We need a hydraulic rotating demolition shear for 1/14 radio-controlled excavators. The customer hires out working model machines to clubs, fairs and indoor sites. Renters are rough: they ram things, pry with the jaws and hand the kit back wet and full of concrete dust. Plan on 300 a year. It has to hold half a kilo, and turn it through 270° even with the tool lying flat and the lump's centre 100 mm off the turning axis. I want at least 40 mm of opening and 100 N of bite at the tips. It must also snip the 2 mm soft aluminium wire they use as rebar, anywhere along the cutting edge. It should survive a 100 N shove sideways at the tips, and 5 N m of twist at either end of its turn. Anywhere in between, a hard twist should make the head give way before a hose bursts. The hose is good for 6 MPa.

The tool hangs on two 5 mm pins, 43 mm apart, and the stick and link need 25 mm between its inner faces. The stick has four quick couplers for 3 x 2 mm hose. They carry two reversible circuits of mineral oil, 3 MPa at work and 3.5 MPa at the pump's relief. There's no wiring out there. Stay under 900 g, 200 mm from the pins to the lowest point and 125 mm wide, or it upsets the excavator and won't go in the hire case. The hire counter must be able to change worn cutting edges in ten minutes.

Our maker is a small precision metalwork shop: four people, and €3,000 for tooling on the whole job. Aim for €400 a unit to build.

**Design reasoning**

**Wire, bite and knocks**

I start with the wire. A 2 mm wire has 3.14 mm² of section, and soft aluminium shears at about 70 MPa, so a cut takes 220 N. It must do that at the far end of the blade, where the lever is longest. Turning the load takes 0.5 kg × 9.81 × 0.1 m = 0.49 N m. I want about twice that, because grit and stiff seals will take their share.

The worst knock for the jaws is fixed work that touches only one of them. The worst for the rotator is the sideways shove, which acts on a long lever.

**One cylinder, two jaws**

A cylinder along the tool's axis, working the jaws through links, is the tidy layout. With 28 mm of stroke it measures 70 mm between pins when shut, and links add about 20 mm. That is 90 mm above the pivots, against the 63 mm my frame needs, and the tool would pass 200 mm. Two cylinders double the seals and fittings. So one cylinder lies crosswise between the jaw tails, and pushing the tails apart closes the tips with the full piston area.

The tail pins sit 41 mm out and 22 mm up from pivots 16 mm apart. A 12 mm bore at 3 MPa, less a tenth for seals, gives 305 N. With the jaws shut that is 305 N × 22 mm = 6.7 N m a jaw, which makes 137 N at the tips, 49 mm down. At the blade's far end, 23.2 mm down, it makes 289 N. A 10 mm bore would give only about 200 N there and leave the wire uncut. With the jaws open the lever grows to 38 mm, so shut is the weak end.

A cylinder floating between two jaws doesn't keep them in step. The hubs are close enough to carry sectors of ten-tooth wheels at 8 mm pitch radius, which saves a separate link. If one jaw hits fixed work while wide open at 3.5 MPa, the other drives it through the teeth: 356 N × 38 mm / 8 mm = 1.7 kN. I estimate 450 MPa at the tooth root, still to be tested. The jaws are therefore 6 mm stainless 420, tempered to 600 MPa yield, with teeth and tips hardened. If that work sits at the top of the blade, tooth, cylinder and work together put about 5.3 kN on the pivot pin. This is why the frame is doubled there. Spread over the 13 mm fork, it also bends the 5 mm pin to about 700 MPa. The pins are drawn in 420 of 600 MPa yield, so they must be hardened, which isn't in the model yet.

Both jaws have the same body, one turned half round, so holders, blades, bushes and shims are common to both. They differ in their teeth and one small hole. Each blade is O1 tool steel, held by three M2 screws through a holder brazed to the jaw. The holder is also 420, so the pair cools evenly. The blades pass with a 0.08 mm gap. Two 15 mm pads on each jaw, a bush flange and a shim, leave only 0.02 mm in the fork, so the jaw can't rock far enough to spoil that gap.

**Turning without winding up hoses**

With only oil at the stick, the turn is hydraulic too. A rack and pinion of 5 mm pitch radius needs 24 mm of travel. Toothed length, travel, pistons and caps make a body over 60 mm long, lying across the tool just where the stick and hoses are. A single vane fits in a 34 mm round stack. Vane and fixed barrier take 45° each and leave 270°. The chamber is 22.5 mm across, 10.5 mm high, with a 12.5 mm hub: 459 mm³ a radian. At 3 MPa, with a quarter allowed for friction, it gives 1.0 N m.

O-rings can't follow a vane's square corners, so the vane and the barrier each get a moulded nitrile seal. Two small press moulds are where the tooling money goes.

Two ball valves in the vane, one each way, open at 4.5 MPa. That is above the pump's relief and below the hose's limit, and it lets the head slip at about 459 mm³ × 4.5 MPa = 2.1 N m, plus friction. At the ends, vane and barrier meet as solid stops, about 8.4 mm from the axis. There 5 N m / 8.4 mm puts about 600 N on the barrier's two dowels, or 48 MPa over four shear planes.

Hoses wrapped round the head would snag within a weekend. The jaws' oil therefore crosses an oil swivel: two ring grooves between three O-rings round the shaft. The shaft runs in two bronze bushes about 30 mm apart. The 100 N shove and the vane's side thrust at 4.5 MPa put about 0.9 kN on the lower one. Over 12 × 2.45 mm that is 31 MPa.

**A frame with a cylinder through it**

The cylinder rises 16 mm as the jaws open, so the frame needs tall arches in both sides. Milled from solid, it would start as a block of about 0.8 kg and mostly become chips. A casting needs tooling that would eat the budget. I use laser-cut 304 sheet, 1 to 3 mm thick, with tabs and slots that locate it for welding from outside. The face plates stand 19 mm apart round the 15 mm barrel, then step in to 13 mm at the jaws. A 3 mm cross web ties them together, cut out to clear the barrel. The bracket is sheet as well, with its pin holes reamed after welding.

Rotator rings are turned from 303 bar, since 300 a year suits bar work. The rotor is 420, ground where it runs and seals. The vane is 42CrMo4, for the hexagon that drives it, and the barrier is brass. The barrel is 304 with a brass piston and gland. Screws, dowels, O-rings, balls, nipples, elbows and couplers are bought.

Four hoses loop from the couplers to the rotator's fixed rings. Two short ones run from the rotor to the cylinder in free loops, because the barrel moves.

**Putting it together**

Bracket and frame are welded, reamed and painted. The rotator is stacked on its rotor: swivel ring, vane ring, vane, barrier, cap, six tie screws, then the retaining washer. The vane's valves are set on a test rig first. Frame and bracket are screwed on and the cylinder is passed through the arches. The right jaw is pinned, then the left is meshed and pinned. Covers and hoses follow. Blades come off with a 1.5 mm key while the tool stays on the machine.

**Against the brief**

- Opening: met, 45 mm against 40.
- Tip bite: met, about 135 N against 100, after pivot friction, at the worst position.
- Wire: met on paper, about 280 N after pivot friction against 220 N, at the blade's far end.
- Half a kilo, 100 mm off axis: the torque is enough if my friction allowance holds, 1.0 N m against 0.49, so the friction has to be measured; the jaws' grip on so lopsided a lump is to be tested. Turn: met, 270°.
- Twist of 5 N m at the stops: met on paper, 48 MPa in hardened dowels that bear over ten times as much.
- Sideways shove of 100 N: the lower bush's 31 MPa is under the 45 or so that solid bronze bears at rest. The bracket screws take 100 N × 157 mm / (2 × 23 mm) = 340 N each, against about 1.5 kN at yield in stainless; the welded frame is to be tested.
- Giving way before 6 MPa: the valves are set at 4.5 MPa, but the pressure peak in a fast knock is to be tested.
- Length: met, 177 mm against 200. Width: 113 mm over the metal, but missed with the supply hoses, which loop out to about 130 mm. Clips on the bracket must hold them within 125 mm, with slack left for the tool's curl. The clips' places and the hoses' lengths have to be worked out on the excavator's stick, through its whole curl.
- Mass: estimated at 820 g dry, without the hose guard and clips. The oil adds about 10 g, so guard and clips must together stay under 70 g; to be weighed.
- Pins and inner width: met, 5 mm pins 43 mm apart, and 25 mm. Hose and oil supply: open, for the excavator must first be fitted with the two relief valves from the box. The buyer has to be asked, and no answer is in yet.
- Ten-minute blade change: to be tested.
- Ramming, wet and concrete dust: not shown. The jaw pivots have no seals, and the O1 blades and blackened screws can rust. Exposed screws must become stainless, and blades and pivots must be cleaned and oiled after each hire; knocks and a soak in slurry are to be tried.
- Tooling and the €400: not costed, and to be priced before release. Sheet, bar work, shared jaw parts and only two moulds serve them. Picking shims and setting valves by hand work against them, and so do the two relief valves in the box.

Some weak spots stay open, and two of them can burst or tear a hose. The tool has no line back to the tank, so prying the tips apart against shut-in oil loads the jaws' hoses. With the jaws nearly shut, 113 mm² × 6 MPa × 22 mm / 49 mm, or about 300 N at the tips, would bring them to their limit. Two relief valves therefore go in the box with each tool, set at 4 MPa, which clears the pump's relief and spares the teeth. They are fitted on the excavator, one to each jaw line between control valve and coupler, with a return to its tank, and the tool mustn't be run without them. The model that follows doesn't have the hose guard and clips yet, and I won't release it without both. When one jaw is blocked, the timing teeth have little margin, and the pivot pins none until they are hardened. Prying at one jaw, almost wide open, until its valve gives is harder on the teeth: 113 mm² × 4 MPa, plus a tenth for the seals, is 500 N, and 500 N × 38 mm / 8 mm = 2.4 kN, or about 630 MPa at the root. That relies on their hardening and is to be tested. The vane has about 2° of free turn on its hexagon. No brake holds the head, only trapped oil, so it may creep. That has to be measured with the half kilo off axis; if the lump sinks, a brake must be added. The short hoses are unclamped and can catch on rubble, and a torn one sprays oil; a sheet guard on the frame must cover their loops and still let the barrel rise its 16 mm and shift 14 mm across. Its shape has to be worked out from the way the loops move with the barrel, and it must pass clear of the supply hoses as the head turns.

design.py (build123d, millimetres) builds the pieces and their assembly, and ends with product, the parts list, where each made piece names the folder of its shop programs. Its other words: bodies: what moves as one, the first standing still; joins: how the copies of a body hold; joints: a tree, each at 0 in the pose drawn; stops: copies that meet at the end of a range; loops: pins that close a linkage; couples: gears, screws, belts and cables; springs: their two ends; cables: drawn only; order: each copy with the way it comes from, and how far; show: about six seconds of the product at work; stands: false if it is held, hung or bolted down; mounted: what a wall, door or bench holds; part_of: the larger machine; yearly: how many are made in a year; spec: the ratings, loads, sizes and flows of such a product; drives: what moves each axis; tools: tool points with their payload. Part 1 of 2:

FILE: design.py
"""Rotating hydraulic demolition shear for a 1/14 radio-controlled excavator."""

from math import acos, atan2, cos, degrees, hypot, pi, radians, sin, sqrt, tan

from build123d import *


# The tool's own frame has its origin between the jaw pivots and z up the rotator's axis.
# Plates are drawn flat, x across the tool and y up it.

TILT = 42
HEAD_TURN = -42
PIVOT_HEIGHT = 50.8
SWEEP = 270

# Oil, MPa: at work, at the pump's relief, at the jaw lines' relief valves on the excavator and at the rotator's own; and the share of its push that seals and bushes leave
PRESSURE, RELIEF_PRESSURE, JAW_RELIEF_PRESSURE, OVERLOAD_PRESSURE = 3, 3.5, 4, 4.5
VANE_EFFICIENCY, RAM_EFFICIENCY = 0.75, 0.9

# Threads: pitch, tap drill and clearance hole
PITCH = {1.6: 0.35, 2: 0.4, 2.5: 0.45, 3: 0.5, 4: 0.7}
TAP_DRILL = {1.6: 1.25, 2: 1.6, 2.5: 2.05, 3: 2.5, 4: 3.3}
CLEAR = {1.6: 1.8, 2: 2.2, 2.5: 2.8, 3: 3.4}
FINE_PITCH = 0.5
DRILL_POINT = 140
RUN_FIT, PRESS_FIT = 0.04, 0.03
EDGE = 0.3

# Jaws, about their pivots
PIVOT_X = 8
JAW_T, TAIL_T, PANEL_T = 6, 4, 4
TAIL_PIN = (41, 22)
BLADE_SEAT = -2
JAW_TIP = (-PIVOT_X, -49)
JAW_OUTLINE = [
    (0, 0), (BLADE_SEAT, -2), (BLADE_SEAT, -23.5, 0.5), (5.3, -23.8, 5), (5.3, -32, 4), (1, -35, 1.5), (5.7, -38, 4), (5.7, -45.8, 6),
    (JAW_TIP[0], -47.7), JAW_TIP, (17.3, -54, 13), (30, -24, 40), (49.8, 7.8, 18), (45.3, 26.5, 4.5), (37, 26.5, 4), (33.5, 4.5, 20),
    (7.3, 1.6, 2), (3.5, 4.8),
]
TAIL_STEP = [(26, 16.5, 3), (35.5, 13.6, 4), (41, 10.6, 8), (46.5, 13.2, 4), (55, 11.6, 3), (55, 30, 3), (34, 30, 3)]
JAW_PANEL = [(16.5, -3.3, 3.5), (12, -16, 3.5), (21.2, -31.4, 3.5), (37.2, -3.3, 4)]
PANEL_CHAMFER, JAW_CHAMFER = 0.5, 0.4
JAW_HOLE, JAW_HOLE_D = (21.9, -13), 11.3
HANG_HOLE, HANG_HOLE_D = (30.4, -7.3), 2
TIP_BEVEL_L, TIP_BEVEL_ANGLE = 5.5, 15
TIP_BEVEL_DROP = TIP_BEVEL_L * tan(radians(TIP_BEVEL_ANGLE))
# Sectors of ten-tooth wheels on the hubs keep the jaws in step; they are hardened to 52 HRC, left bare and greased
TEETH, PRESSURE_ANGLE, BACKLASH = 10, 25, 0.08
TOOTH_TIP_R, TOOTH_ROOT_R = 9.3, 6.3
RIGHT_TEETH, LEFT_TEETH = (0, 36), (-18, 18, 54)

# Blade holder and blade, about the jaw's pivot
HOLDER_T = 3
HOLDER_OUTLINE = [(-7.2, -23.5, 1), (11, -23.7, 8), (11, -2, 6), (4, 6, 4), (-5.5, 6, 5), (-5.5, -4.5, 2), (-7.2, -7, 2)]
BRAZE_SLOT, BRAZE_SLOT_L, BRAZE_SLOT_W = (3.5, -15.6), 9, 3.2
BLADE_SCREW_X, BLADE_SCREW_Y, BLADE_SCREW_PITCH = -4.4, -15.5, 5
BLADE_SCREWS = [(BLADE_SCREW_X, BLADE_SCREW_Y + k * BLADE_SCREW_PITCH) for k in (-1, 0, 1)]
BLADE_CBORE_D, BLADE_CBORE_DEPTH = 4.3, 1.9
BLADE_GAP = 0.08
BLADE_T = (JAW_T - BLADE_GAP) / 2
BLADE_EDGE_X, BLADE_L, BLADE_RELIEF = -8.5, 15.4, 30

# Pivots and cylinder pins
PIVOT_D, PIVOT_BUSH_D, TAIL_PIN_D, TAIL_BUSH_D = 5, 7, 4, 5.5
# Each jaw bears on the frame with two wide pads, its bush's flange and a shim, which keep it from rocking.
# The shim is picked for the blade gap and the flange is faced to suit the fork; both jaws are drawn alike
PAD_D, SHIM_T, SHIM_BORE, JAW_PLAY = 15, 0.5, 7.1, 0.01
PAD_RELIEF = 0.5  # the flange seats inside the teeth's roots, and its rim stands clear of the other jaw's teeth
PIVOT_BUSH_SHORT = 0.3  # the bush ends below the shim's face, also in a jaw of thin plate
PIVOT_FIT, PIVOT_NECK_FIT, PIVOT_NECK_L = 0.03, 0.02, 3.3  # a pivot pin's neck is pressed into the frame, so that it can't turn
PIN_FIT = RUN_FIT + PRESS_FIT  # a tail bush closes as it is pressed in; the other bushes are reamed again in place
PIN_FLOAT, SIDE_PLAY = 0.3, 0.2  # a collar seats on its pin; only the pivots' collars bear on their fork too, and hold it to width
PIN_HEAD_D, PIN_HEAD_T, PIN_TAP_DEPTH = 7, 1, 5
COLLAR_T, COLLAR_RECESS_D, COLLAR_RECESS = 1.3, 4.4, 0.6

# Frame
PLATE_T = 1.5
FORK_Y = JAW_T / 2 + HOLDER_T + SHIM_T + JAW_PLAY
JOGGLE, JOGGLE_Z, JOGGLE_ANGLE = 3, 9.7, 30  # the brake needs a gentle step
FACE_Y = FORK_Y + JOGGLE + PLATE_T
FRAME_X, KNEE_Z, KNEE_ANGLE, FRAME_TOP = 24, 32, 9, 63
FRAME_TOP_X = FRAME_X - (FRAME_TOP - KNEE_Z) * tan(radians(KNEE_ANGLE))
CHIN_Z, CHIN_TIP, THROAT_Z = -3.5, (6.5, -9.5), -5.8
WINDOW_Z, WINDOW_L, WINDOW_W = 29, 12, 5
DOUBLER_T, DOUBLER_X, DOUBLER_TOP, DOUBLER_NOTCH_W, DOUBLER_NOTCH_Z = 2, 22.5, 9.2, 4, 3.2
DOUBLER_Y = FORK_Y + PLATE_T + DOUBLER_T
RIB_T, RIB_H, RIB_TOP, RIB_FOOT = 2, 3, 35.5, 4.5
SIDE_Y, SIDE_FOOT, SIDE_SLOT_FOOT, ARCH_Z, ARCH_R = 13, -1, 9.5, 55.5, 5
SIDE_SLOT_Y = FORK_Y + JOGGLE + 0.1
SIDE_LEG_SETBACK = 0.4  # the legs stand back from the fork, so that a jaw's pads pass between them on their way in
SIDE_LEG_Y = FORK_Y + SIDE_LEG_SETBACK
SIDE_UPPER_L = (FRAME_TOP - KNEE_Z - PLATE_T * sin(radians(KNEE_ANGLE))) / cos(radians(KNEE_ANGLE))
SADDLE_T, SADDLE_Y, SADDLE_FROM, SADDLE_TO = 1, 12.5, 9.5, 28.5
GUARD_T, GUARD_X, GUARD_KNEE_Z, GUARD_ANGLE, GUARD_SKIRT, GUARD_R = 1, 37.5, 20, 20, 9.6, 4
GUARD_SHOULDER_Z, GUARD_TOP, GUARD_NOTCH = 24, (29.5, 34.5), (13, 25.5)
WEB_T, WEB_FOOT, WEB_TOP, WEB_CRADLE_R = 3, 8, 16.5, 8.2  # the cross web ties the face plates against a push from the side
GUARD_SLOT_X, GUARD_SLOT_Y = 2, -2  # clears the cross web
# Tabs and slots locate the plates for welding
TAB_PLAY, TAB_SHORT = 0.1, 0.3
TOP_TAB_X, TOP_TAB_W, SIDE_TAB_Z, SIDE_TAB_W, RIB_TAB_Z, WEB_TAB_L = 9, 6, 3.5, 4, (22.5, 25.5), 3.5
FLANGE_L, FLANGE_W, FLANGE_R, FLANGE_T, ADAPTER_T = 45, 35, 2.5, 2.5, 2
FLANGE_OPENING = (31, 17.5)
FLANGE_SCREWS = [(i * 18, j * 14.5) for i in (-1, 1) for j in (-1, 1)]
COVER_Z, COVER_T, COVER_EAR_R, COVER_CORNER_X, COVER_WAIST = 52.5, 1.5, 2, 18, (13, 3)
COVER_BOLT = (14, 7)
COVER_BOLTS = [(i * COVER_BOLT[0], j * COVER_BOLT[1]) for i in (-1, 1) for j in (-1, 1)]
HATCH = (23, 12)
NAMEPLATE, NAMEPLATE_T, NAMEPLATE_R = (24, 14), 0.5, 2
NAMEPLATE_BOLTS = [(i * 9.8, j * 4.6) for i in (-1, 1) for j in (-1, 1)]

# Rotator: four rings, from the frame up
RING_D, ROTOR_D = 34, 33
ROTOR_Z = FRAME_TOP + FLANGE_T + ADAPTER_T
ROTOR_H, ROTOR_GAP, SWIVEL_H, VANE_RING_H, CAP_H = 7.2, 0.3, 12, 10.5, 10.5
SWIVEL_Z = ROTOR_Z + ROTOR_H + ROTOR_GAP
VANE_RING_Z = SWIVEL_Z + SWIVEL_H
CAP_Z = VANE_RING_Z + VANE_RING_H
BRACKET_Z = CAP_Z + CAP_H
TIE_R, TIE_HOLE_D, NOTCH_W, NOTCH_H = 14.7, 2.7, 6.4, 4
TIES, LONG_TIES, SHORT_TIES = range(0, 360, 60), range(0, 360, 120), range(60, 360, 120)
SHORT_TIE_DEPTH, NUT_WINDOW_W, NUT_WINDOW_BACK, NUT_WINDOW_R = 4, 5.8, 11.8, 1.2  # the windows keep the long ties' square nuts from turning
PORT_ANGLES, PORT_SEAT_R, PORT_SEAT_D, PORT_THREAD, PORT_DEPTH = (155, 205), 16.5, 6, 3.6, 4.5
SWIVEL_PORT_Z, CAP_PORT_Z = 8.5, 4
WEEP_ANGLE, WEEP_Z, WEEP_D, WEEP_END_R = 202, 3, 1.5, 6.8
BLEED_ANGLE, BLEED_D, BLEED_Z, BLEED_DEPTH = 270, 4, 4.2, 5.6
# The rotor runs in two flanged bronze bushes, which take tilt, push and pull; the rings' bores stand clear of it
SHAFT_D, LAND_GAP, END_PLAY = 10, 0.15, 0.05
LOWER_JOURNAL_D, LOWER_BUSH_D, LOWER_FLANGE_D, LOWER_BUSH_TOP, LOWER_SEAT_DEPTH = 12, 14, 16, 2.5, 2.7
WIPER_DEPTH = 0.55  # an O-ring round the lower bush's flange keeps grit out
UPPER_JOURNAL_D, UPPER_BUSH_D, UPPER_FLANGE_D, UPPER_FLANGE_T, UPPER_BUSH_L, UPPER_SEAT_DEPTH = 7, 9, 13, 1, 4.5, 4.8
RETAINER_D, RETAINER_T, RETAINER_BORE, RETAINER_DEPTH = 11, 1.5, 3.1, 7.5
BASE_SEAT_D, BASE_BORE = UPPER_FLANGE_D + 0.1, RETAINER_D + 0.4
ROTOR_PILOT_D, ROTOR_PILOT_H, ADAPTER_BORE = 11.8, 1.5, 12
ROTOR_SCREWS, ROTOR_SCREW_DEPTH = [(i * 11.5, j * 5) for i in (-1, 1) for j in (-1, 1)], 4.8
# Oil swivel: the shaft's cross holes open in waists, and its hexagon is smaller than the O-rings, so that these pass no sharp edge
CORD, GROOVE_W, GROOVE_DEPTH = 1, 1.3, 0.8
FIRST_SEAL_Z, SEAL_PITCH, CAP_GROOVE_Z = 3.8, 3.5, 2.5
SEAL_GROOVES = [FIRST_SEAL_Z + k * SEAL_PITCH for k in range(3)]
OIL_GROOVES = [z + SEAL_PITCH / 2 for z in SEAL_GROOVES[:2]]
FEED_D, FEED_CROSS_R, FEED_END_R = 1.2, 14.5, 5.7
WAIST_D, WAIST_RAMP = 9.5, 0.45
DRIVE_AF, DRIVE_D, DRIVE_FIT = 8, 9, 0.08
GALLERY_X, GALLERY_PLUG_L, GALLERY_TAP_DEPTH, OUTLET_D = 2.2, 3, 3.8, 1.5
GALLERIES = [(way * GALLERY_X, SWIVEL_Z + z - ROTOR_Z) for way, z in zip((1, -1), OIL_GROOVES)]
OUTLET_ANGLES, OUTLET_Z, OUTLET_SEAT = (70, 110), 3.8, 14.7
# Vane chamber: the rings are doweled and clamped face to face on ground lands, so that no gap or groove leads round vane or barrier
HUB_D, CHAMBER_D, CHAMBER_H = 12.5, 22.5, VANE_RING_H
CHAMBER_Z = VANE_RING_Z + CHAMBER_H / 2
FACE_GROOVE, CHAMBER_RING_BORE = (23.5, 26), 24
DOWNCOMER_D, DOWNCOMER_R = 1.6, 10
VANE_T, VANE_GAP, VANE_PLAY, VANE_FILLET, BARRIER_PLAY = 7, 0.15, 0.1, 1.3, 0.05
VANE_H, BARRIER_H = CHAMBER_H - 2 * VANE_PLAY, CHAMBER_H - 2 * BARRIER_PLAY
FLANK_ANGLE = (360 - SWEEP) / 4
DOWEL_D, DOWEL_L, DOWEL_DEPTH = 2, 14, 2.1
RING_DOWELS, BARRIER_DOWELS = [(0, way * TIE_R) for way in (1, -1)], [(9.2, way * 2.05) for way in (1, -1)]
SEAL_W, SEAL_LIP, SEAL_DEPTH, SEAL_SQUEEZE, REBATE_W = 1.2, 0.5, 1, 0.2, 1.25
# Two ball valves in the vane, one each way, let the head give under a twist of 2 N m or more.
# On a test rig each valve's screw is run in from flush until the valve holds the overload pressure
VALVE_X, VALVE_Z, VALVE_FACE, VALVE_TAP_DEPTH, VALVE_SCREW_L = 8.6, 2, 3, 2.8, 2
VALVE_BALL_D, VALVE_SEAT_D = 1.5, 1
SPRING_D, SPRING_WIRE, SPRING_COILS, SPRING_L, SPRING_FREE = 1.9, 0.3, 4, 2.8, 3.5
BRACKET_SCREW_R, BRACKET_SCREW_ANGLES, BRACKET_SCREW_DEPTH = 9.7, range(45, 360, 90), 4.7

# Bracket, from its underside; the two pins fit the excavator's stick and bucket link
BRACKET_T, BASE_X, BASE_W = 2, (-24.5, 25), 33
CHEEK_Y = 12.5
MOUNT_PINS, MOUNT_PIN_D, MOUNT_HEAD_D, MOUNT_HEAD_T = [(-18.2, 17), (24.8, 17)], 5, 8, 1.2
CHEEK_WINDOW = (-2.5, 7, 10, 3)
CHEEK_OUTLINE = [
    (-24.5, BRACKET_T), (CHEEK_WINDOW[0], BRACKET_T), (CHEEK_WINDOW[0], CHEEK_WINDOW[2], CHEEK_WINDOW[3]), (CHEEK_WINDOW[1], CHEEK_WINDOW[2], CHEEK_WINDOW[3]),
    (CHEEK_WINDOW[1], BRACKET_T), (24, BRACKET_T), (32, 11, 10), (32, 25.5, 7.5), (3.5, 19, 45), (-22, 25.7, 7), (-26, 19, 4),
    (-42, 10.5, 1), (-42, 7.3, 0.5), (-23.3, 7.3, 3), (-23.3, 3.2, 1),
]
KEEPER_HOLES, KEEPER_D, KEEPER_BOSS_D, KEEPER_BOSS_T = [(-9.3, 15), (15.6, 15)], 2, 4.4, 1
SPARE_HOLES, SPARE_D = [(x, y) for x in (-18, 19) for y in (-9, 9)], 3
NOSE_X, NOSE_Z, NOSE_WALL_X, NOSE_BEND_R = -41.5, 7.5, -22.5, 2
NOSE_SLOT_X, NOSE_SLOT_W, NOSE_SLOT_PITCH, NOSE_SLOT_L = -34.5, 1.5, 4.5, (3, 8, 8, 8, 3)

# Cylinder, along z from the pin of its base
BARREL_D, BORE_D, ROD_D, STROKE = 15, 12, 5, 28
OVERTRAVEL = 0.8  # the jaws' tips meet before the piston reaches the gland
PIN_SPAN = 2 * (PIVOT_X + TAIL_PIN[0])
FORK_W, FORK_SLOT = 9, TAIL_T + 2 * SIDE_PLAY
BARREL_FLAT_END, BARREL_SLOT_END, BORE_FLOOR, BARREL_END = 9, 7.5, 14, 57
BORE_STEP_D, BORE_STEP_H, INLET_D = 11.8, 0.8, 2
BASE_PORT_Z, BASE_PORT_SEAT, BANJO_SEAT_D, ROD_PORT_Z = 11.5, 7, 8.5, 49.2
BOSS_D, BOSS_SEAT, BOSS_TOP, ROD_PORT_D = 5.9, 6.8, 10.3, 1.5
UNDERCUT_D, UNDERCUT_W, UNDERCUT_RAMP = 12.6, 1.6, 0.6  # the piston's O-ring passes the rod-side port without touching it
PISTON_L, PISTON_NOSE, PISTON_NOSE_D = 6, 1, 8
PISTON_Z = BORE_FLOOR + STROKE
PISTON_CORD, PISTON_GROOVE_D, PISTON_GROOVE_W = 1.5, 9.5, 2
PISTON_GROOVE_Z = (PISTON_L + PISTON_NOSE) / 2
ROD_Z = PISTON_Z + PISTON_L
GLAND_Z = ROD_Z + OVERTRAVEL
GLAND_THREAD_D, GLAND_THREAD_L, GLAND_NOSE_D, GLAND_NOSE_L = 13, 3.2, 9.5, 1.4
GLAND_GROOVE_Z, GLAND_ROD_GROOVES, GLAND_HEAD_T, GLAND_AF = 2.7, (5.7, 8.7), 2.5, 13
ROD_THREAD_D, ROD_THREAD_L, ROD_RELIEF_D, ROD_RELIEF_L = 3, (5.5, 4), 2.3, 1
ROD_FORK_L, ROD_FORK_H, ROD_FORK_D, ROD_FORK_NECK_D, ROD_FORK_CONE_L, ROD_FORK_SLOT_END = 10, 9.4, 12.5, 5.4, 6.4, 6
ROD_L = PIN_SPAN - ROD_FORK_L - ROD_Z

# Fittings for 3 x 2 hose: M3 studs, M4 x 0.5 nuts
HOSE_D, FITTING_BORE, STUD_L, WASHER_T = 3, 1.4, 3.3, 0.3
NIPPLE_AF, NIPPLE_HEX_H, NUT_THREAD_D, NUT_THREAD_L, BARB_D, BARB_L = 4.8, 2, 4, 2.4, 2, 2
BARB_RIDGE_D, BARB_RIDGE_L = 2.4, 1.2  # the nut squeezes the hose's wall on the barb's ridge
NUT_D, NUT_L = 5, 4.5
KNURL_TEETH, KNURL_ROWS, KNURL_DEPTH = 12, 6, 0.1
BANJO_W, BANJO_H = 5.2, 5.6
PLUG_AF, PLUG_HEX_H, PLUG_D, PLUG_L = 5.5, 2.5, 3.5, 9
COUPLERS = [(9.5, -18, 201.5), (-1.5, -17, 195.5), (9.5, 18, 201.5), (-1.5, 17, 195.5)]
COUPLER_SLOPE = 24

TAIL_ARM = hypot(*TAIL_PIN)
JAW_SWING = degrees(acos((TAIL_PIN[0] - STROKE / 2) / TAIL_ARM) - atan2(TAIL_PIN[1], TAIL_PIN[0]))


# Shapes that several pieces share

UP, DOWN = (Align.CENTER, Align.CENTER, Align.MIN), (Align.CENTER, Align.CENTER, Align.MAX)


def polar(r, angle):
    return r * cos(radians(angle)), r * sin(radians(angle))


def outline(corners):
    """A flat shape through corners (x, y) or (x, y, radius)."""
    with BuildSketch() as shape:
        Polygon(*[c[:2] for c in corners], align=None)
        for x, y, *radius in corners:
            if radius:
                fillet(shape.vertices().sort_by_distance((x, y, 0))[0], radius[0])
    return shape.sketch


def both_sides(half):
    """Corners of a symmetric shape from those of its right half."""
    return half + [(-c[0], *c[1:]) for c in reversed(half) if c[0]]


def section(corners):
    """The half section (r, z) of a turned piece."""
    return Plane.XZ * outline(corners)


def drilled(d, depth):
    """A blind hole down from the origin, with the drill's point."""
    point = d / 2 / tan(radians(DRILL_POINT / 2))
    with BuildPart() as hole:
        revolve(section([(0, 0), (0, -depth - point), (d / 2, -depth), (d / 2, 0)]), Axis.Z)
    return hole.part


def drill_depth(size, depth):
    return depth + 2 * PITCH[size]


def tapped(size, depth):
    """A blind tapped hole down from the origin."""
    with BuildPart() as hole:
        add(drilled(TAP_DRILL[size], drill_depth(size, depth)))
        Cylinder(size / 2, depth, align=DOWN)
    return hole.part


def oil_port(depth=PORT_DEPTH, seat_d=PORT_SEAT_D):
    """An M3 port under a spot face at the origin."""
    with BuildPart() as port:
        add(drilled(TAP_DRILL[3], depth))
        Cylinder(3 / 2, PORT_THREAD, align=DOWN)
        Cylinder(seat_d / 2, 3, align=UP)
    return port.part


def radial(angle, r, z, x=0):
    """A place r out from an upright axis through (x, 0), its z pointing outward."""
    return Pos(x, 0, z) * Rot(0, 0, angle) * Pos(r, 0, 0) * Rot(0, 90, 0)


def groove(r, z, depth, width=GROOVE_W):
    """Corners of a groove in a half section, rising in z; depth is + outward."""
    return [(r, z - width / 2), (r + depth, z - width / 2), (r + depth, z + width / 2), (r, z + width / 2)]


def sleeve(bore, d, length):
    with BuildPart() as piece:
        Cylinder(d / 2, length, align=UP)
        Hole(bore / 2)
    return piece.part


def bush(corners, bore, lead_in=0):
    """A turned ring from the corners of its outside."""
    r, foot, top = bore / 2, corners[0][1], corners[-1][1]
    inside = [(r + lead_in, top), (r, top - lead_in), (r, foot + lead_in), (r + lead_in, foot)] if lead_in else [(r, top), (r, foot)]
    with BuildPart() as piece:
        revolve(section([*corners, *inside]), Axis.Z)
    return piece.part


def head_notches(angles):
    with BuildSketch() as shape:
        for angle in angles:
            SlotCenterPoint(polar(RING_D / 2, angle), polar(TIE_R, angle), NOTCH_W)
    return shape.sketch


def nut_windows(angles):
    with BuildSketch() as shape:
        for angle in angles:
            with Locations(polar(RING_D / 2, angle)):
                RectangleRounded(RING_D - 2 * NUT_WINDOW_BACK, NUT_WINDOW_W, NUT_WINDOW_R, rotation=angle)
    return shape.sketch


# Bracket

def base_outline():
    with BuildSketch() as shape:
        with Locations((sum(BASE_X) / 2, 0)):
            RectangleRounded(BASE_X[1] - BASE_X[0], BASE_W, 1.5)
        with Locations(*[polar(BRACKET_SCREW_R, a) for a in BRACKET_SCREW_ANGLES]):
            Circle(CLEAR[2.5] / 2, mode=Mode.SUBTRACT)
        with Locations(*SPARE_HOLES):
            Circle(SPARE_D / 2, mode=Mode.SUBTRACT)
        Circle(BASE_BORE / 2, mode=Mode.SUBTRACT)
    return shape.sketch


def make_bracket_base():
    with BuildPart() as base:
        extrude(base_outline(), BRACKET_T)
        Hole(BASE_SEAT_D / 2, UPPER_FLANGE_T)  # centres on the upper bush's flange
    return base.part


def make_bracket_cheek():
    with BuildPart() as cheek:
        extrude(outline(CHEEK_OUTLINE), BRACKET_T)
        with Locations(*MOUNT_PINS):
            Hole(MOUNT_PIN_D / 2)
        with Locations(*KEEPER_HOLES):
            Hole(KEEPER_D / 2)
    return cheek.part


def make_keeper_boss():
    return sleeve(KEEPER_D, KEEPER_BOSS_D, KEEPER_BOSS_T)


def nose_slots():
    with BuildSketch() as shape:
        for k, length in enumerate(NOSE_SLOT_L):
            with Locations((NOSE_SLOT_X, (k - 2) * NOSE_SLOT_PITCH)):
                SlotOverall(length, NOSE_SLOT_W)
    return shape.sketch


def make_nose_plate():
    top, back = NOSE_Z + PLATE_T, NOSE_WALL_X + PLATE_T
    side_view = [(NOSE_X, NOSE_Z), (NOSE_WALL_X, NOSE_Z, NOSE_BEND_R), (NOSE_WALL_X, BRACKET_T),
                 (back, BRACKET_T), (back, top, NOSE_BEND_R + PLATE_T), (NOSE_X, top)]
    with BuildPart() as nose:
        extrude(Plane.XZ * outline(side_view), CHEEK_Y, both=True)
        extrude(nose_slots(), top, mode=Mode.SUBTRACT)
    return nose.part


# Pins: the head lies under z = 0, and the far end is tapped for the collar's bolt

def pin_section(shank, head_d=PIN_HEAD_D, head_t=PIN_HEAD_T):
    r, length = shank[-1]
    return [(0, -head_t), (head_d / 2 - EDGE, -head_t), (head_d / 2, EDGE - head_t), (head_d / 2, 0), *shank[:-1],
            (r, length - EDGE), (r - EDGE, length), (0, length)]


def loose_shank(d, grip):
    return [((d - PIN_FIT) / 2, z) for z in (0, grip + PIN_FLOAT)]


PIVOT_R, PIVOT_NECK_R = (PIVOT_D - PIVOT_FIT) / 2, (PIVOT_D + PIVOT_NECK_FIT) / 2
MOUNT_PIN = pin_section(loose_shank(MOUNT_PIN_D, 2 * (CHEEK_Y + BRACKET_T)), MOUNT_HEAD_D, MOUNT_HEAD_T)
PIVOT_PIN = pin_section([(PIVOT_NECK_R, 0), (PIVOT_NECK_R, PIVOT_NECK_L - EDGE), (PIVOT_R, PIVOT_NECK_L), (PIVOT_R, 2 * DOUBLER_Y)])
CYLINDER_PIN = pin_section(loose_shank(TAIL_PIN_D, FORK_W))


def pin(corners):
    with BuildPart() as piece:
        revolve(section(corners), Axis.Z)
        with Locations((0, 0, corners[-1][1])):
            add(tapped(2, PIN_TAP_DEPTH), mode=Mode.SUBTRACT)
    return piece.part


def make_mounting_pin():
    return pin(MOUNT_PIN)


def make_pivot_pin():
    return pin(PIVOT_PIN)


def make_cylinder_pin():
    return pin(CYLINDER_PIN)


def make_pin_collar():
    with BuildPart() as collar:
        Cylinder(PIN_HEAD_D / 2, COLLAR_T, align=UP)
        chamfer(collar.edges().sort_by(Axis.Z)[-1], EDGE)
        with Locations((0, 0, COLLAR_T)):
            CounterBoreHole(CLEAR[2] / 2, COLLAR_RECESS_D / 2, COLLAR_RECESS)
    return collar.part


# Rotator

RING_R, SHAFT_R, HUB_R, CHAMBER_R = RING_D / 2, SHAFT_D / 2, HUB_D / 2, CHAMBER_D / 2
BORE_EDGE = 0.15


def ring_outside(height):
    return [(RING_R - EDGE, 0), (RING_R, EDGE), (RING_R, height - EDGE), (RING_R - EDGE, height)]


def chamber_face():
    """What cap and swivel ring lose in the face z = 0 that closes the chamber: the O-ring's groove and the dowels' holes."""
    with BuildPart() as cuts:
        with Locations((0, 0, -GROOVE_DEPTH)):
            add(sleeve(*FACE_GROOVE, GROOVE_DEPTH))
        with Locations(*RING_DOWELS, *[(-x, y) for x, y in BARRIER_DOWELS]):
            add(drilled(DOWEL_D, DOWEL_DEPTH))
    return cuts.part


CAP_LAND_R, CAP_GROOVE_R = (UPPER_JOURNAL_D + LAND_GAP) / 2, UPPER_JOURNAL_D / 2 + GROOVE_DEPTH
CAP_SEAT = [(UPPER_BUSH_D / 2 + EDGE, CAP_H), (UPPER_BUSH_D / 2, CAP_H - EDGE), (UPPER_BUSH_D / 2, CAP_H - UPPER_SEAT_DEPTH), (CAP_LAND_R, CAP_H - UPPER_SEAT_DEPTH)]
CAP_PORT_DEPTH = PORT_SEAT_R - DOWNCOMER_R + DOWNCOMER_D / 2


def make_port_cap():
    bore = [*CAP_SEAT, *groove(CAP_LAND_R, CAP_GROOVE_Z, CAP_GROOVE_R - CAP_LAND_R)[::-1], (CAP_LAND_R, EDGE), (CAP_LAND_R + EDGE, 0)]
    underside = Rot(180, 0, 0)
    with BuildPart() as cap:
        revolve(section(ring_outside(CAP_H) + bore), Axis.Z)
        extrude(Plane.XY.offset(CAP_H - NOTCH_H) * head_notches(TIES), NOTCH_H, mode=Mode.SUBTRACT)
        with PolarLocations(TIE_R, len(TIES)):
            Hole(TIE_HOLE_D / 2)
        with Locations(*[(*polar(BRACKET_SCREW_R, a), CAP_H) for a in BRACKET_SCREW_ANGLES]):
            add(tapped(2.5, BRACKET_SCREW_DEPTH), mode=Mode.SUBTRACT)
        # each port leads down to one side of the barrier
        with Locations(*[radial(a, PORT_SEAT_R, CAP_PORT_Z) for a in PORT_ANGLES]):
            add(oil_port(CAP_PORT_DEPTH), mode=Mode.SUBTRACT)
        with Locations(*[Pos(*polar(DOWNCOMER_R, a)) * underside for a in PORT_ANGLES]):
            add(drilled(DOWNCOMER_D, CAP_PORT_Z), mode=Mode.SUBTRACT)
        with Locations(underside):
            add(chamber_face(), mode=Mode.SUBTRACT)
    return cap.part


def make_vane_ring():
    """The bore's edges stay sharp, for a chamfer would lead oil round the seals' corners; the seals go in through a tapered fitting sleeve."""
    with BuildPart() as ring:
        add(bush(ring_outside(VANE_RING_H), CHAMBER_D))
        with PolarLocations(TIE_R, len(TIES)):
            Hole(TIE_HOLE_D / 2)
        with Locations(*RING_DOWELS):
            Hole(DOWEL_D / 2)
    return ring.part


LAND_R, GROOVE_R, WIPER_R = SHAFT_R + LAND_GAP / 2, SHAFT_R + GROOVE_DEPTH, LOWER_FLANGE_D / 2 + GROOVE_W
SWIVEL_SEAT = [(WIPER_R, 0), (WIPER_R, WIPER_DEPTH), (LOWER_BUSH_D / 2 + BORE_EDGE, WIPER_DEPTH), (LOWER_BUSH_D / 2, WIPER_DEPTH + BORE_EDGE),
               (LOWER_BUSH_D / 2, LOWER_SEAT_DEPTH), (LAND_R, LOWER_SEAT_DEPTH)]
# Slanted drillings lead from the two ports to the lower and the upper oil groove.
FEED_RUN = FEED_CROSS_R - FEED_END_R
FEEDS = [(radial(a, FEED_CROSS_R, SWIVEL_PORT_Z) * Rot(0, degrees(atan2(z - SWIVEL_PORT_Z, FEED_RUN)), 0), hypot(z - SWIVEL_PORT_Z, FEED_RUN))
         for a, z in zip(PORT_ANGLES, OIL_GROOVES)]


def make_swivel_ring():
    grooves = sorted([(z, GROOVE_W) for z in SEAL_GROOVES] + [(z, FEED_D) for z in OIL_GROOVES])
    bore = [*SWIVEL_SEAT, *[c for z, width in grooves for c in groove(LAND_R, z, GROOVE_R - LAND_R, width)], (LAND_R, SWIVEL_H)]
    with BuildPart() as ring:
        revolve(section(ring_outside(SWIVEL_H) + bore[::-1]), Axis.Z)
        extrude(nut_windows(LONG_TIES), NOTCH_H, mode=Mode.SUBTRACT)
        with Locations(*[polar(TIE_R, a) for a in LONG_TIES]):
            Hole(TIE_HOLE_D / 2)
        with Locations(*[(*polar(TIE_R, a), SWIVEL_H) for a in SHORT_TIES]):
            add(tapped(2.5, SHORT_TIE_DEPTH), mode=Mode.SUBTRACT)
        with Locations(*[radial(a, PORT_SEAT_R, SWIVEL_PORT_Z) for a in PORT_ANGLES]):
            add(oil_port(), mode=Mode.SUBTRACT)
        for place, length in FEEDS:
            with Locations(place):
                add(drilled(FEED_D, length), mode=Mode.SUBTRACT)
        with Locations(radial(WEEP_ANGLE, RING_R, WEEP_Z)):
            add(drilled(WEEP_D, RING_R - WEEP_END_R), mode=Mode.SUBTRACT)  # drains what passes the lowest seal
        with Locations((0, 0, SWIVEL_H)):
            add(chamber_face(), mode=Mode.SUBTRACT)
    return ring.part


def flanged_bush(flange_d, flange_t, d, length, step=None, edge=BORE_EDGE):
    """The outside of a pressed bush whose flange lies under z = 0; step: the corners of a relief in its seat."""
    r, seat = (d + PRESS_FIT) / 2, step or [(flange_d / 2, 0)]
    return [(flange_d / 2 - edge, -flange_t), (flange_d / 2, edge - flange_t), *seat, (r, 0), (r, length - 0.5), (r - BORE_EDGE, length)]


LOWER_BUSH = flanged_bush(LOWER_FLANGE_D, WIPER_DEPTH + ROTOR_GAP - END_PLAY, LOWER_BUSH_D, LOWER_BUSH_TOP - WIPER_DEPTH)
UPPER_BUSH = flanged_bush(UPPER_FLANGE_D, UPPER_FLANGE_T, UPPER_BUSH_D, UPPER_BUSH_L)


def make_lower_bush():
    return bush(LOWER_BUSH, LOWER_JOURNAL_D, BORE_EDGE)


def make_upper_bush():
    return bush(UPPER_BUSH, UPPER_JOURNAL_D, BORE_EDGE)


RETAINER = [(RETAINER_D / 2, 0), (RETAINER_D / 2, RETAINER_T - EDGE), (RETAINER_D / 2 - EDGE, RETAINER_T)]


def make_retaining_washer():
    """Screwed tight on the rotor's end, it hangs the head on the upper bush's flange."""
    return bush(RETAINER, RETAINER_BORE)


LOWER_JOURNAL_R, UPPER_JOURNAL_R = (LOWER_JOURNAL_D - RUN_FIT) / 2, (UPPER_JOURNAL_D - RUN_FIT) / 2
LOWER_JOURNAL_TOP, DRIVE_FOOT = SWIVEL_Z + LOWER_BUSH_TOP - ROTOR_Z, VANE_RING_Z - ROTOR_Z
DRIVE_TOP, ROTOR_TOP = CAP_Z - EDGE - ROTOR_Z, BRACKET_Z + UPPER_FLANGE_T + END_PLAY - ROTOR_Z
ROTOR_FOOT = [(0, -ROTOR_PILOT_H), (ROTOR_PILOT_D / 2 - EDGE, -ROTOR_PILOT_H), (ROTOR_PILOT_D / 2, EDGE - ROTOR_PILOT_H), (ROTOR_PILOT_D / 2, 0),
              (ROTOR_D / 2 - EDGE, 0), (ROTOR_D / 2, EDGE)]
ROTOR_SHAFT = [(ROTOR_D / 2, ROTOR_H - EDGE), (ROTOR_D / 2 - EDGE, ROTOR_H), (LOWER_JOURNAL_R, ROTOR_H),
               (LOWER_JOURNAL_R, LOWER_JOURNAL_TOP - BORE_EDGE), (LOWER_JOURNAL_R - BORE_EDGE, LOWER_JOURNAL_TOP), (SHAFT_R, LOWER_JOURNAL_TOP),
               (SHAFT_R, DRIVE_FOOT - WAIST_RAMP), (WAIST_D / 2, DRIVE_FOOT), (DRIVE_D / 2, DRIVE_FOOT),
               (DRIVE_D / 2, DRIVE_TOP - 0.7), (DRIVE_D / 2 - 0.7, DRIVE_TOP), (UPPER_JOURNAL_R, DRIVE_TOP),
               (UPPER_JOURNAL_R, ROTOR_TOP - 0.6), (UPPER_JOURNAL_R - EDGE, ROTOR_TOP), (0, ROTOR_TOP)]
WAISTS = [[(SHAFT_R, z - FEED_D / 2 - WAIST_RAMP), (WAIST_D / 2, z - FEED_D / 2), (WAIST_D / 2, z + FEED_D / 2), (SHAFT_R, z + FEED_D / 2 + WAIST_RAMP)]
          for _, z in GALLERIES]
OUTLETS = [radial(a, OUTLET_SEAT, OUTLET_Z, x) for a, (x, _) in zip(OUTLET_ANGLES, GALLERIES)]
GALLERY_OVERRUN = 0.8
# The screw in the flange's rim bleeds the air from the closing circuit
BLEED = radial(BLEED_ANGLE, ROTOR_D / 2, BLEED_Z)
BLEED_CROSS_R = (ROTOR_D - BLEED_DEPTH) / 2
BLEED_WAY = radial(BLEED_ANGLE, BLEED_CROSS_R, BLEED_Z) * Rot(-degrees(atan2(GALLERY_X, BLEED_CROSS_R)), 0, 0)
BLEED_L = hypot(GALLERY_X, BLEED_CROSS_R)


def drive_hexagon(play=0):
    with BuildSketch() as shape:
        RegularPolygon((DRIVE_AF - play) / 2, 6, major_radius=False)
    return shape.sketch


def make_rotor():
    down = Rot(180, 0, 0)
    with BuildPart() as rotor:
        revolve(section(ROTOR_FOOT + ROTOR_SHAFT), Axis.Z)
        for waist in WAISTS:
            revolve(section(waist), Axis.Z, mode=Mode.SUBTRACT)
        with BuildSketch(Plane.XY.offset(DRIVE_FOOT)):
            Circle(SHAFT_R)
            add(drive_hexagon(DRIVE_FIT), mode=Mode.SUBTRACT)
        extrude(amount=CHAMBER_H, mode=Mode.SUBTRACT)
        with Locations((0, 0, ROTOR_TOP)):
            add(tapped(3, RETAINER_DEPTH), mode=Mode.SUBTRACT)
        with Locations(*[Pos(*at) * down for at in ROTOR_SCREWS]):
            add(tapped(3, ROTOR_SCREW_DEPTH), mode=Mode.SUBTRACT)
        # two galleries carry the jaws' oil from the swivel grooves to the outlets
        for x, z in GALLERIES:
            with Locations(Pos(x, 0, -ROTOR_PILOT_H) * down):
                add(drilled(TAP_DRILL[2.5], ROTOR_PILOT_H + z + GALLERY_OVERRUN), mode=Mode.SUBTRACT)
                Hole(2.5 / 2, GALLERY_TAP_DEPTH)
            with Locations(radial(0 if x > 0 else 180, SHAFT_R, z)):
                add(drilled(FEED_D, SHAFT_R - GALLERY_X), mode=Mode.SUBTRACT)
        with Locations(*OUTLETS):
            add(oil_port(), mode=Mode.SUBTRACT)
            add(drilled(OUTLET_D, OUTLET_SEAT), mode=Mode.SUBTRACT)
        with Locations(BLEED):
            add(tapped(BLEED_D, BLEED_DEPTH), mode=Mode.SUBTRACT)
        with Locations(BLEED_WAY):
            add(drilled(OUTLET_D, BLEED_L), mode=Mode.SUBTRACT)
    return rotor.part


# Vane, barrier and their seals: x points out from the rotor's axis, and z = 0 is the chamber's middle

SEAL_IN, SEAL_OUT, SEAL_END = HUB_R + SEAL_DEPTH, CHAMBER_R - SEAL_DEPTH, CHAMBER_H / 2 - SEAL_DEPTH
REBATE_R = HUB_R - SEAL_DEPTH
# A valve's z points out of its spot face. The spring's end lies against the screw, and the ball between its other end and the seat.
VALVES = [Pos(VALVE_X, way * VALVE_FACE, way * VALVE_Z) * Rot(-way * 90, 0, 0) for way in (1, -1)]
SPRING_BORE = SPRING_D - 2 * SPRING_WIRE
BALL_DEPTH = VALVE_SCREW_L + SPRING_L + sqrt(VALVE_BALL_D ** 2 - SPRING_BORE ** 2) / 2
SEAT_DEPTH = BALL_DEPTH + sqrt(VALVE_BALL_D ** 2 - VALVE_SEAT_D ** 2) / 2
VALVE_DEPTH = SEAT_DEPTH - (TAP_DRILL[2.5] - VALVE_SEAT_D) / 2 / tan(radians(DRILL_POINT / 2))
VALVE_SPOT_D = 3


def sector(r):
    """Vane and barrier share the angle that the sweep leaves, and their flanks are its stops."""
    shoulder = VANE_T / 2 / tan(radians(FLANK_ANGLE))
    with BuildSketch() as shape:
        Circle(r)
        Polygon((0, 0), (shoulder, -VANE_T / 2), (RING_R, -VANE_T / 2), (RING_R, VANE_T / 2), (shoulder, VANE_T / 2), align=None, mode=Mode.INTERSECT)
    return shape.sketch


def root_corners(shape, r):
    return [shape.vertices().sort_by_distance((*polar(r, way * FLANK_ANGLE), 0))[0] for way in (1, -1)]


def vane_outline():
    with BuildSketch() as shape:
        add(sector(CHAMBER_R - VANE_GAP))
        Circle(HUB_R)
        fillet(root_corners(shape, HUB_R), VANE_FILLET)
    return shape.sketch


def barrier_outline():
    with BuildSketch() as shape:
        add(sector(CHAMBER_R - BARRIER_PLAY))
        Circle(HUB_R + VANE_GAP, mode=Mode.SUBTRACT)
        fillet(root_corners(shape, HUB_R + VANE_GAP), VANE_FILLET)
    return shape.sketch


def seal_core(inner):
    """What a seal is laid round."""
    with BuildPart() as core:
        with Locations(((inner + SEAL_OUT) / 2, 0, 0)):
            Box(SEAL_OUT - inner, VANE_T, 2 * SEAL_END)
    return core.part


def seal_groove(start, inner):
    with BuildPart() as room:
        with Locations((start, 0, 0)):
            Box(CHAMBER_R, SEAL_W, CHAMBER_H, align=(Align.MIN, Align.CENTER, Align.CENTER))
        add(seal_core(inner), mode=Mode.SUBTRACT)
    return room.part


def make_vane():
    """It floats on the rotor's hexagon; the groove runs into a rebate round each end of the hub."""
    with BuildPart() as vane:
        extrude(vane_outline(), VANE_H / 2, both=True)
        extrude(drive_hexagon(), VANE_H, both=True, mode=Mode.SUBTRACT)
        with Locations(*[Rot(a, 0, 0) * Pos(0, 0, SEAL_END) for a in (0, 180)]):
            add(sleeve(2 * REBATE_R, 2 * (REBATE_R + REBATE_W), SEAL_DEPTH), mode=Mode.SUBTRACT)
        add(seal_groove(HUB_R, 0), mode=Mode.SUBTRACT)
        with Locations(*VALVES):
            Cylinder(VALVE_SPOT_D / 2, 1, align=UP, mode=Mode.SUBTRACT)
            Cylinder(2.5 / 2, VALVE_TAP_DEPTH, align=DOWN, mode=Mode.SUBTRACT)
            add(drilled(TAP_DRILL[2.5], VALVE_DEPTH), mode=Mode.SUBTRACT)
            Hole(VALVE_SEAT_D / 2)
    return vane.part


def make_valve_spring():
    return sleeve(SPRING_BORE, SPRING_D, SPRING_L)


def make_barrier():
    with BuildPart() as barrier:
        extrude(barrier_outline(), BARRIER_H / 2, both=True)
        add(seal_groove(0, SEAL_IN), mode=Mode.SUBTRACT)
        with Locations(*BARRIER_DOWELS):
            Hole(DOWEL_D / 2)
    return barrier.part


SEAL_H = SEAL_DEPTH + SEAL_SQUEEZE


def seal_frame(inner):
    """A frame with mitred corners. Its root fills the groove's width, and it tapers to a lip that stands proud by the squeeze."""
    def tapered(a, b):
        half = [(SEAL_LIP / 2, a - SEAL_H), (SEAL_W / 2, a), (SEAL_W / 2, b), (SEAL_LIP / 2, b + SEAL_H)]
        return outline(both_sides(half))

    with BuildPart() as frame:
        extrude(Rot(0, 0, -90) * tapered(inner, SEAL_OUT), CHAMBER_H, both=True)
        extrude(Plane.YZ * tapered(-SEAL_END, SEAL_END), CHAMBER_D, both=True, mode=Mode.INTERSECT)
        add(seal_core(inner), mode=Mode.SUBTRACT)
    return frame.part


def make_barrier_seal():
    return seal_frame(SEAL_IN)


SEAL_RING = [(REBATE_R, SEAL_END + EDGE), (REBATE_R, SEAL_END), (HUB_R, SEAL_END), (HUB_R, SEAL_END + SEAL_H), (HUB_R - SEAL_LIP, SEAL_END + SEAL_H)]


def make_vane_seal():
    """One moulding: a U over the vane, and a ring flush with the hub's side at each end, on which the barrier's seal rides."""
    with BuildPart() as seal:
        add(seal_frame(0))
        Cylinder(HUB_R - SEAL_LIP / 2, 2 * CHAMBER_H, mode=Mode.SUBTRACT)
        for way in (1, -1):
            revolve(section([(r, way * z) for r, z in SEAL_RING]), Axis.Z)
    return seal.part


# Frame

def make_adapter_plate():
    with BuildPart() as plate:
        with BuildSketch():
            RectangleRounded(FLANGE_L, FLANGE_W, FLANGE_R)
        extrude(amount=ADAPTER_T)
        Hole(ADAPTER_BORE / 2)
        with Locations(*ROTOR_SCREWS):
            Hole(CLEAR[3] / 2)
        with Locations(*FLANGE_SCREWS):
            Hole(CLEAR[2] / 2 + 0.1)
    return plate.part


def flange_outline():
    with BuildSketch() as shape:
        RectangleRounded(FLANGE_L, FLANGE_W, FLANGE_R)
        RectangleRounded(*FLANGE_OPENING, FLANGE_R, mode=Mode.SUBTRACT)
        with GridLocations(2 * TOP_TAB_X, 0, 2, 1):
            Rectangle(TOP_TAB_W + 2 * TAB_PLAY, 2 * (FACE_Y + TAB_PLAY), mode=Mode.SUBTRACT)
    return shape.sketch


def make_top_flange():
    with BuildPart() as flange:
        extrude(flange_outline(), FLANGE_T)
        with Locations(*FLANGE_SCREWS):
            Hole(2 / 2)
    return flange.part


CHIN = [(0, THROAT_Z, 4), (*CHIN_TIP, 3)]
JOGGLE_RUN, JOGGLE_LAG = JOGGLE / tan(radians(JOGGLE_ANGLE)), PLATE_T * tan(radians(JOGGLE_ANGLE / 2))
JOGGLE_INSIDE = [(JOGGLE_Z + JOGGLE_LAG, 0, 2 * PLATE_T), (JOGGLE_Z + JOGGLE_RUN + JOGGLE_LAG, JOGGLE, PLATE_T)]
JOGGLE_OUTSIDE = [(JOGGLE_Z, PLATE_T, PLATE_T), (JOGGLE_Z + JOGGLE_RUN, JOGGLE + PLATE_T, 2 * PLATE_T)]


def on_joggle(along, off):
    """A point of the side view, along the joggle's slope from its foot and off its outer face."""
    (z, out), (off_z, off_out) = polar(along, JOGGLE_ANGLE), polar(off, JOGGLE_ANGLE + 90)
    return JOGGLE_Z + z + off_z, PLATE_T + out + off_out


def rib_notch(foot):
    """The notch for the centre rib's tab, open upward."""
    with BuildSketch() as shape:
        with Locations((0, foot - TAB_PLAY)):
            Rectangle(RIB_T + 2 * TAB_PLAY, WINDOW_W, align=(Align.CENTER, Align.MIN))
    return shape.sketch


def face_outline():
    with BuildSketch() as shape:
        add(outline(both_sides([*CHIN, (FRAME_X, CHIN_Z, 1.5), (FRAME_X, KNEE_Z, PLATE_T), (FRAME_TOP_X, FRAME_TOP)])))
        with Locations((-TOP_TAB_X, FRAME_TOP), (TOP_TAB_X, FRAME_TOP)):
            Rectangle(TOP_TAB_W, 2 * (FLANGE_T - TAB_SHORT))
        with Locations((0, SIDE_TAB_Z)):
            Rectangle(2 * (FRAME_X + PLATE_T), SIDE_TAB_W)
        with Locations((0, WINDOW_Z)):
            SlotOverall(WINDOW_L, WINDOW_W, mode=Mode.SUBTRACT)
        add(rib_notch(RIB_TAB_Z[0]), mode=Mode.SUBTRACT)
        with Locations((0, COVER_Z)):
            RectangleRounded(*HATCH, 1.5, mode=Mode.SUBTRACT)
    return shape.sketch


def make_face_plate():
    """Joggled in from the cylinder's width to the jaws'; z = 0 is the inside at the pivots."""
    top = FRAME_TOP + FLANGE_T
    side_view = [(CHIN_TIP[1], 0), *JOGGLE_INSIDE, (top, JOGGLE), (top, JOGGLE + PLATE_T), *JOGGLE_OUTSIDE[::-1], (CHIN_TIP[1], PLATE_T)]
    web_slot = [(WEB_FOOT - TAB_PLAY, -PLATE_T), *[on_joggle(WEB_TAB_L + TAB_PLAY, off) for off in (-2 * PLATE_T, PLATE_T)], (WEB_FOOT - TAB_PLAY, JOGGLE)]
    with BuildPart() as plate:
        extrude(face_outline(), JOGGLE + PLATE_T)
        extrude(Plane.YZ * outline(side_view), FRAME_X + 2 * PLATE_T, both=True, mode=Mode.INTERSECT)
        extrude(Plane.YZ * outline(web_slot), WEB_T / 2 + TAB_PLAY, both=True, mode=Mode.SUBTRACT)
        with Locations((-PIVOT_X, 0), (PIVOT_X, 0)):
            Hole(PIVOT_D / 2)
        with Locations((0, COVER_Z)), Locations(*COVER_BOLTS):
            Hole(1.6 / 2)
    return plate.part

def doubler_outline():
    chin_z = CHIN_Z + (CHIN_TIP[1] - CHIN_Z) * (FRAME_X - DOUBLER_X) / (FRAME_X - CHIN_TIP[0])
    with BuildSketch() as shape:
        add(outline(both_sides([*CHIN, (DOUBLER_X, chin_z, 1), (DOUBLER_X, DOUBLER_TOP, 0.5)])))
        SlotCenterPoint((0, DOUBLER_TOP), (0, DOUBLER_NOTCH_Z + DOUBLER_NOTCH_W / 2), DOUBLER_NOTCH_W, mode=Mode.SUBTRACT)
    return shape.sketch


def make_pivot_doubler():
    with BuildPart() as doubler:
        extrude(doubler_outline(), DOUBLER_T)
        with Locations((-PIVOT_X, 0), (PIVOT_X, 0)):
            Hole(PIVOT_D / 2)
    return doubler.part


def make_centre_rib():
    """x points out from the face plate; the tab passes through face plate and guard."""
    back, tab = [(out - JOGGLE - PLATE_T, z, r) for z, out, r in JOGGLE_OUTSIDE[::-1]], TAB_SHORT - PLATE_T - GUARD_T
    side_view = [(0, RIB_TOP), (0, RIB_TAB_Z[1]), (tab, RIB_TAB_Z[1]), (tab, RIB_TAB_Z[0]), (0, RIB_TAB_Z[0]), *back,
                 (-JOGGLE, RIB_FOOT), (-0.5, RIB_FOOT, 1), (RIB_H, JOGGLE_Z + 2, 4), (RIB_H, RIB_TOP - 2.5, 2), (1.5, RIB_TOP, 0.5)]
    with BuildPart() as rib:
        extrude(outline(side_view), RIB_T)
    return rib.part


def make_cross_web():
    """Its tabs pass through both face plates to the centre ribs, and are welded there from outside."""
    flank = [(WEB_FOOT, PLATE_T), JOGGLE_OUTSIDE[0], on_joggle(WEB_TAB_L, 0), on_joggle(WEB_TAB_L, -PLATE_T), JOGGLE_INSIDE[1], (WEB_TOP, JOGGLE)]
    with BuildPart() as web:
        with BuildSketch():
            add(outline(both_sides([(FORK_Y + out, z, *radius) for z, out, *radius in flank])))
            with Locations((0, TAIL_PIN[1])):
                Circle(WEB_CRADLE_R, mode=Mode.SUBTRACT)
        extrude(amount=WEB_T)
    return web.part


ARCH_TOP = (ARCH_Z - KNEE_Z) / cos(radians(KNEE_ANGLE))
SIDE_SLOPE = Pos(0, KNEE_Z, 0) * Rot(-KNEE_ANGLE, 0, 0)
SIDE_NOTCH = groove(SIDE_LEG_Y, SIDE_TAB_Z, PLATE_T + TAB_PLAY - SIDE_LEG_SETBACK, SIDE_TAB_W + 2 * TAB_PLAY)
SIDE_SLOT = [(SIDE_LEG_Y, SIDE_FOOT - 1), *SIDE_NOTCH, (SIDE_LEG_Y, SIDE_SLOT_FOOT, 1), (SIDE_SLOT_Y, SIDE_SLOT_FOOT, 0.8)]


def arch(foot, top):
    return outline(both_sides([(SIDE_SLOT_Y, foot), (SIDE_SLOT_Y, top, ARCH_R)]))


def make_side_plate():
    """An arch whose legs stand proud of the face plates as edge ribs; z points outward."""
    slope_y, slope_z = polar(SIDE_UPPER_L, -KNEE_ANGLE)
    out_y, out_z = polar(PLATE_T, 90 - KNEE_ANGLE)
    side_view = [(SIDE_FOOT, 0), (KNEE_Z, 0, PLATE_T), (KNEE_Z + slope_y, slope_z), (KNEE_Z + slope_y + out_y, slope_z + out_z),
                 (KNEE_Z + PLATE_T * tan(radians(KNEE_ANGLE / 2)), PLATE_T, 2 * PLATE_T), (SIDE_FOOT, PLATE_T)]
    with BuildPart() as plate:
        extrude(Plane.YZ * outline(side_view), SIDE_Y, both=True)
        extrude(outline(both_sides([*SIDE_SLOT, (SIDE_SLOT_Y, KNEE_Z + 2)])), 2 * PLATE_T, both=True, mode=Mode.SUBTRACT)
        extrude(SIDE_SLOPE * arch(0, ARCH_TOP), 2 * PLATE_T, both=True, mode=Mode.SUBTRACT)
    return plate.part


def make_arch_doubler():
    with BuildPart() as doubler:
        extrude(outline(both_sides([(SADDLE_Y, SADDLE_FROM, 0.8), (SADDLE_Y, SADDLE_TO, 1.5)])), SADDLE_T)
        extrude(arch(0, ARCH_TOP), SADDLE_T, mode=Mode.SUBTRACT)
    return doubler.part


GUARD_UPPER = [(GUARD_X, GUARD_SHOULDER_Z - GUARD_KNEE_Z, 2), (GUARD_TOP[0], GUARD_TOP[1] - GUARD_KNEE_Z, 2), (GUARD_NOTCH[0], GUARD_TOP[1] - GUARD_KNEE_Z, 1.5),
               (GUARD_NOTCH[0], GUARD_NOTCH[1] - GUARD_KNEE_Z, 2)]
GUARD_LOWER = [(GUARD_SLOT_X, GUARD_SLOT_Y, 1), (GUARD_SLOT_X, -GUARD_SKIRT, 1), (GUARD_X, -GUARD_SKIRT, GUARD_R)]


def make_cylinder_guard():
    """y = 0 is where the skirt starts to bend in under the cylinder; z = 0 is the inside."""
    bend = Axis((0, 0, -GUARD_T), (1, 0, 0))
    skirt = outline(both_sides([*GUARD_LOWER, (GUARD_X, 0)]))
    with BuildPart() as guard:
        extrude(outline(both_sides([(GUARD_X, 0), *GUARD_UPPER])), GUARD_T)
        revolve(guard.faces().sort_by(Axis.Y)[0], bend, GUARD_ANGLE)
        extrude(skirt.rotate(bend, GUARD_ANGLE), GUARD_T)
        extrude(rib_notch(RIB_TAB_Z[0] - GUARD_KNEE_Z), GUARD_T, mode=Mode.SUBTRACT)
    return guard.part


def cover_outline():
    y = COVER_BOLT[1]
    with BuildSketch() as shape:
        add(outline(both_sides([(COVER_CORNER_X, -y - COVER_EAR_R, COVER_EAR_R), (COVER_WAIST[0], -COVER_WAIST[1], 4),
                                (*COVER_WAIST, 4), (COVER_CORNER_X, y + COVER_EAR_R, COVER_EAR_R)])))
        with Locations(*COVER_BOLTS):
            Circle(CLEAR[1.6] / 2, mode=Mode.SUBTRACT)
    return shape.sketch


def make_hatch_cover():
    with BuildPart() as cover:
        extrude(cover_outline(), COVER_T)
        with Locations(*NAMEPLATE_BOLTS):
            Hole(1.6 / 2)
    return cover.part


def make_nameplate():
    with BuildPart() as plate:
        with BuildSketch():
            RectangleRounded(*NAMEPLATE, NAMEPLATE_R)
        extrude(amount=NAMEPLATE_T)
        with Locations(*NAMEPLATE_BOLTS):
            Hole(CLEAR[1.6] / 2)
    return plate.part


# Jaws: z = 0 is the plain side, and the holder lies on z = JAW_T

def tooth_line(teeth):
    """The involute flanks and round roots of a sector, from its lowest tooth up; angles count up from the mesh."""
    alpha = radians(PRESSURE_ANGLE)
    base_r, half_pitch = PIVOT_X * cos(alpha), 180 / TEETH

    def half_tooth(r):
        roll = acos(base_r / r)
        return degrees((pi * PIVOT_X / TEETH - BACKLASH) / 2 / PIVOT_X + tan(alpha) - alpha - tan(roll) + roll)

    flank = (base_r, PIVOT_X, TOOTH_TIP_R)
    with BuildLine() as line:
        for tooth in teeth:
            at = lambda r, angle: polar(r, 180 - tooth - angle)
            for side in (1, -1):
                TangentArc(at(TOOTH_ROOT_R, side * half_pitch), at(base_r, side * half_tooth(base_r)), tangent=at(1, side * (half_pitch - 90)))
                ThreePointArc(*[at(r, side * half_tooth(r)) for r in flank])
            ThreePointArc(*[at(TOOTH_TIP_R, side * half_tooth(TOOTH_TIP_R)) for side in (1, 0, -1)])
    return line.line


def jaw_outline(teeth):
    top, bottom = 180 - max(teeth) - 180 / TEETH, 180 - min(teeth) + 180 / TEETH
    with BuildSketch() as shape:
        with BuildLine():
            add(tooth_line(teeth))
            ThreePointArc(*[polar(TOOTH_ROOT_R, a) for a in (bottom, 0, top)])
        make_face()
        add(outline(JAW_OUTLINE))
    return shape.sketch


def recess(shape, depth):
    """What is milled out of the face z = 0, with its chamfered rim."""
    with BuildPart() as sunk:
        extrude(shape, depth)
        extrude(offset(shape, PANEL_CHAMFER, kind=Kind.INTERSECTION, mode=Mode.PRIVATE), PANEL_CHAMFER, taper=45)
    return sunk.part


def jaw_rim(face):
    """The outer edges of a face, from the tip round the back to the hub."""
    return [edge for edge in face.outer_wire().edges() if (edge @ 0.5).X > HOLDER_OUTLINE[1][0] or (edge @ 0.5).Y < JAW_TIP[1]]


def jaw(teeth, holes):
    tip_x, tip_y = JAW_TIP
    with BuildPart() as piece:
        extrude(jaw_outline(teeth), JAW_T)
        chamfer([edge for face in piece.faces().filter_by(Plane.XY) for edge in jaw_rim(face)], JAW_CHAMFER)
        for shape, left in ((outline(JAW_PANEL), PANEL_T), (outline(TAIL_STEP), TAIL_T)):
            sunk = recess(shape, (JAW_T - left) / 2)
            add([sunk, mirror(sunk, Plane.XY.offset(JAW_T / 2), mode=Mode.PRIVATE)], mode=Mode.SUBTRACT)
        # the tail's end is chamfered as a lead-in for the cylinder's fork
        tails = [face for face in piece.faces().filter_by(Plane.XY) if face.center().Y > TAIL_STEP[0][1]]
        chamfer([edge for face in tails for edge in face.edges() if (edge @ 0.5).Y > TAIL_STEP[0][1]], JAW_CHAMFER)
        with BuildSketch(Plane.XZ.offset(-tip_y)):
            Polygon((tip_x, JAW_T - TIP_BEVEL_DROP), (tip_x + TIP_BEVEL_L, JAW_T), (tip_x, JAW_T), align=None)
        extrude(amount=TIP_BEVEL_L, both=True, mode=Mode.SUBTRACT)
        for at, d in [((0, 0), PIVOT_BUSH_D), (TAIL_PIN, TAIL_BUSH_D), *holes]:
            with Locations(at):
                Hole(d / 2)
    return piece.part


def make_left_jaw():
    return jaw(LEFT_TEETH, [(JAW_HOLE, JAW_HOLE_D)])


def make_right_jaw():
    return jaw(RIGHT_TEETH, [(JAW_HOLE, JAW_HOLE_D), (HANG_HOLE, HANG_HOLE_D)])
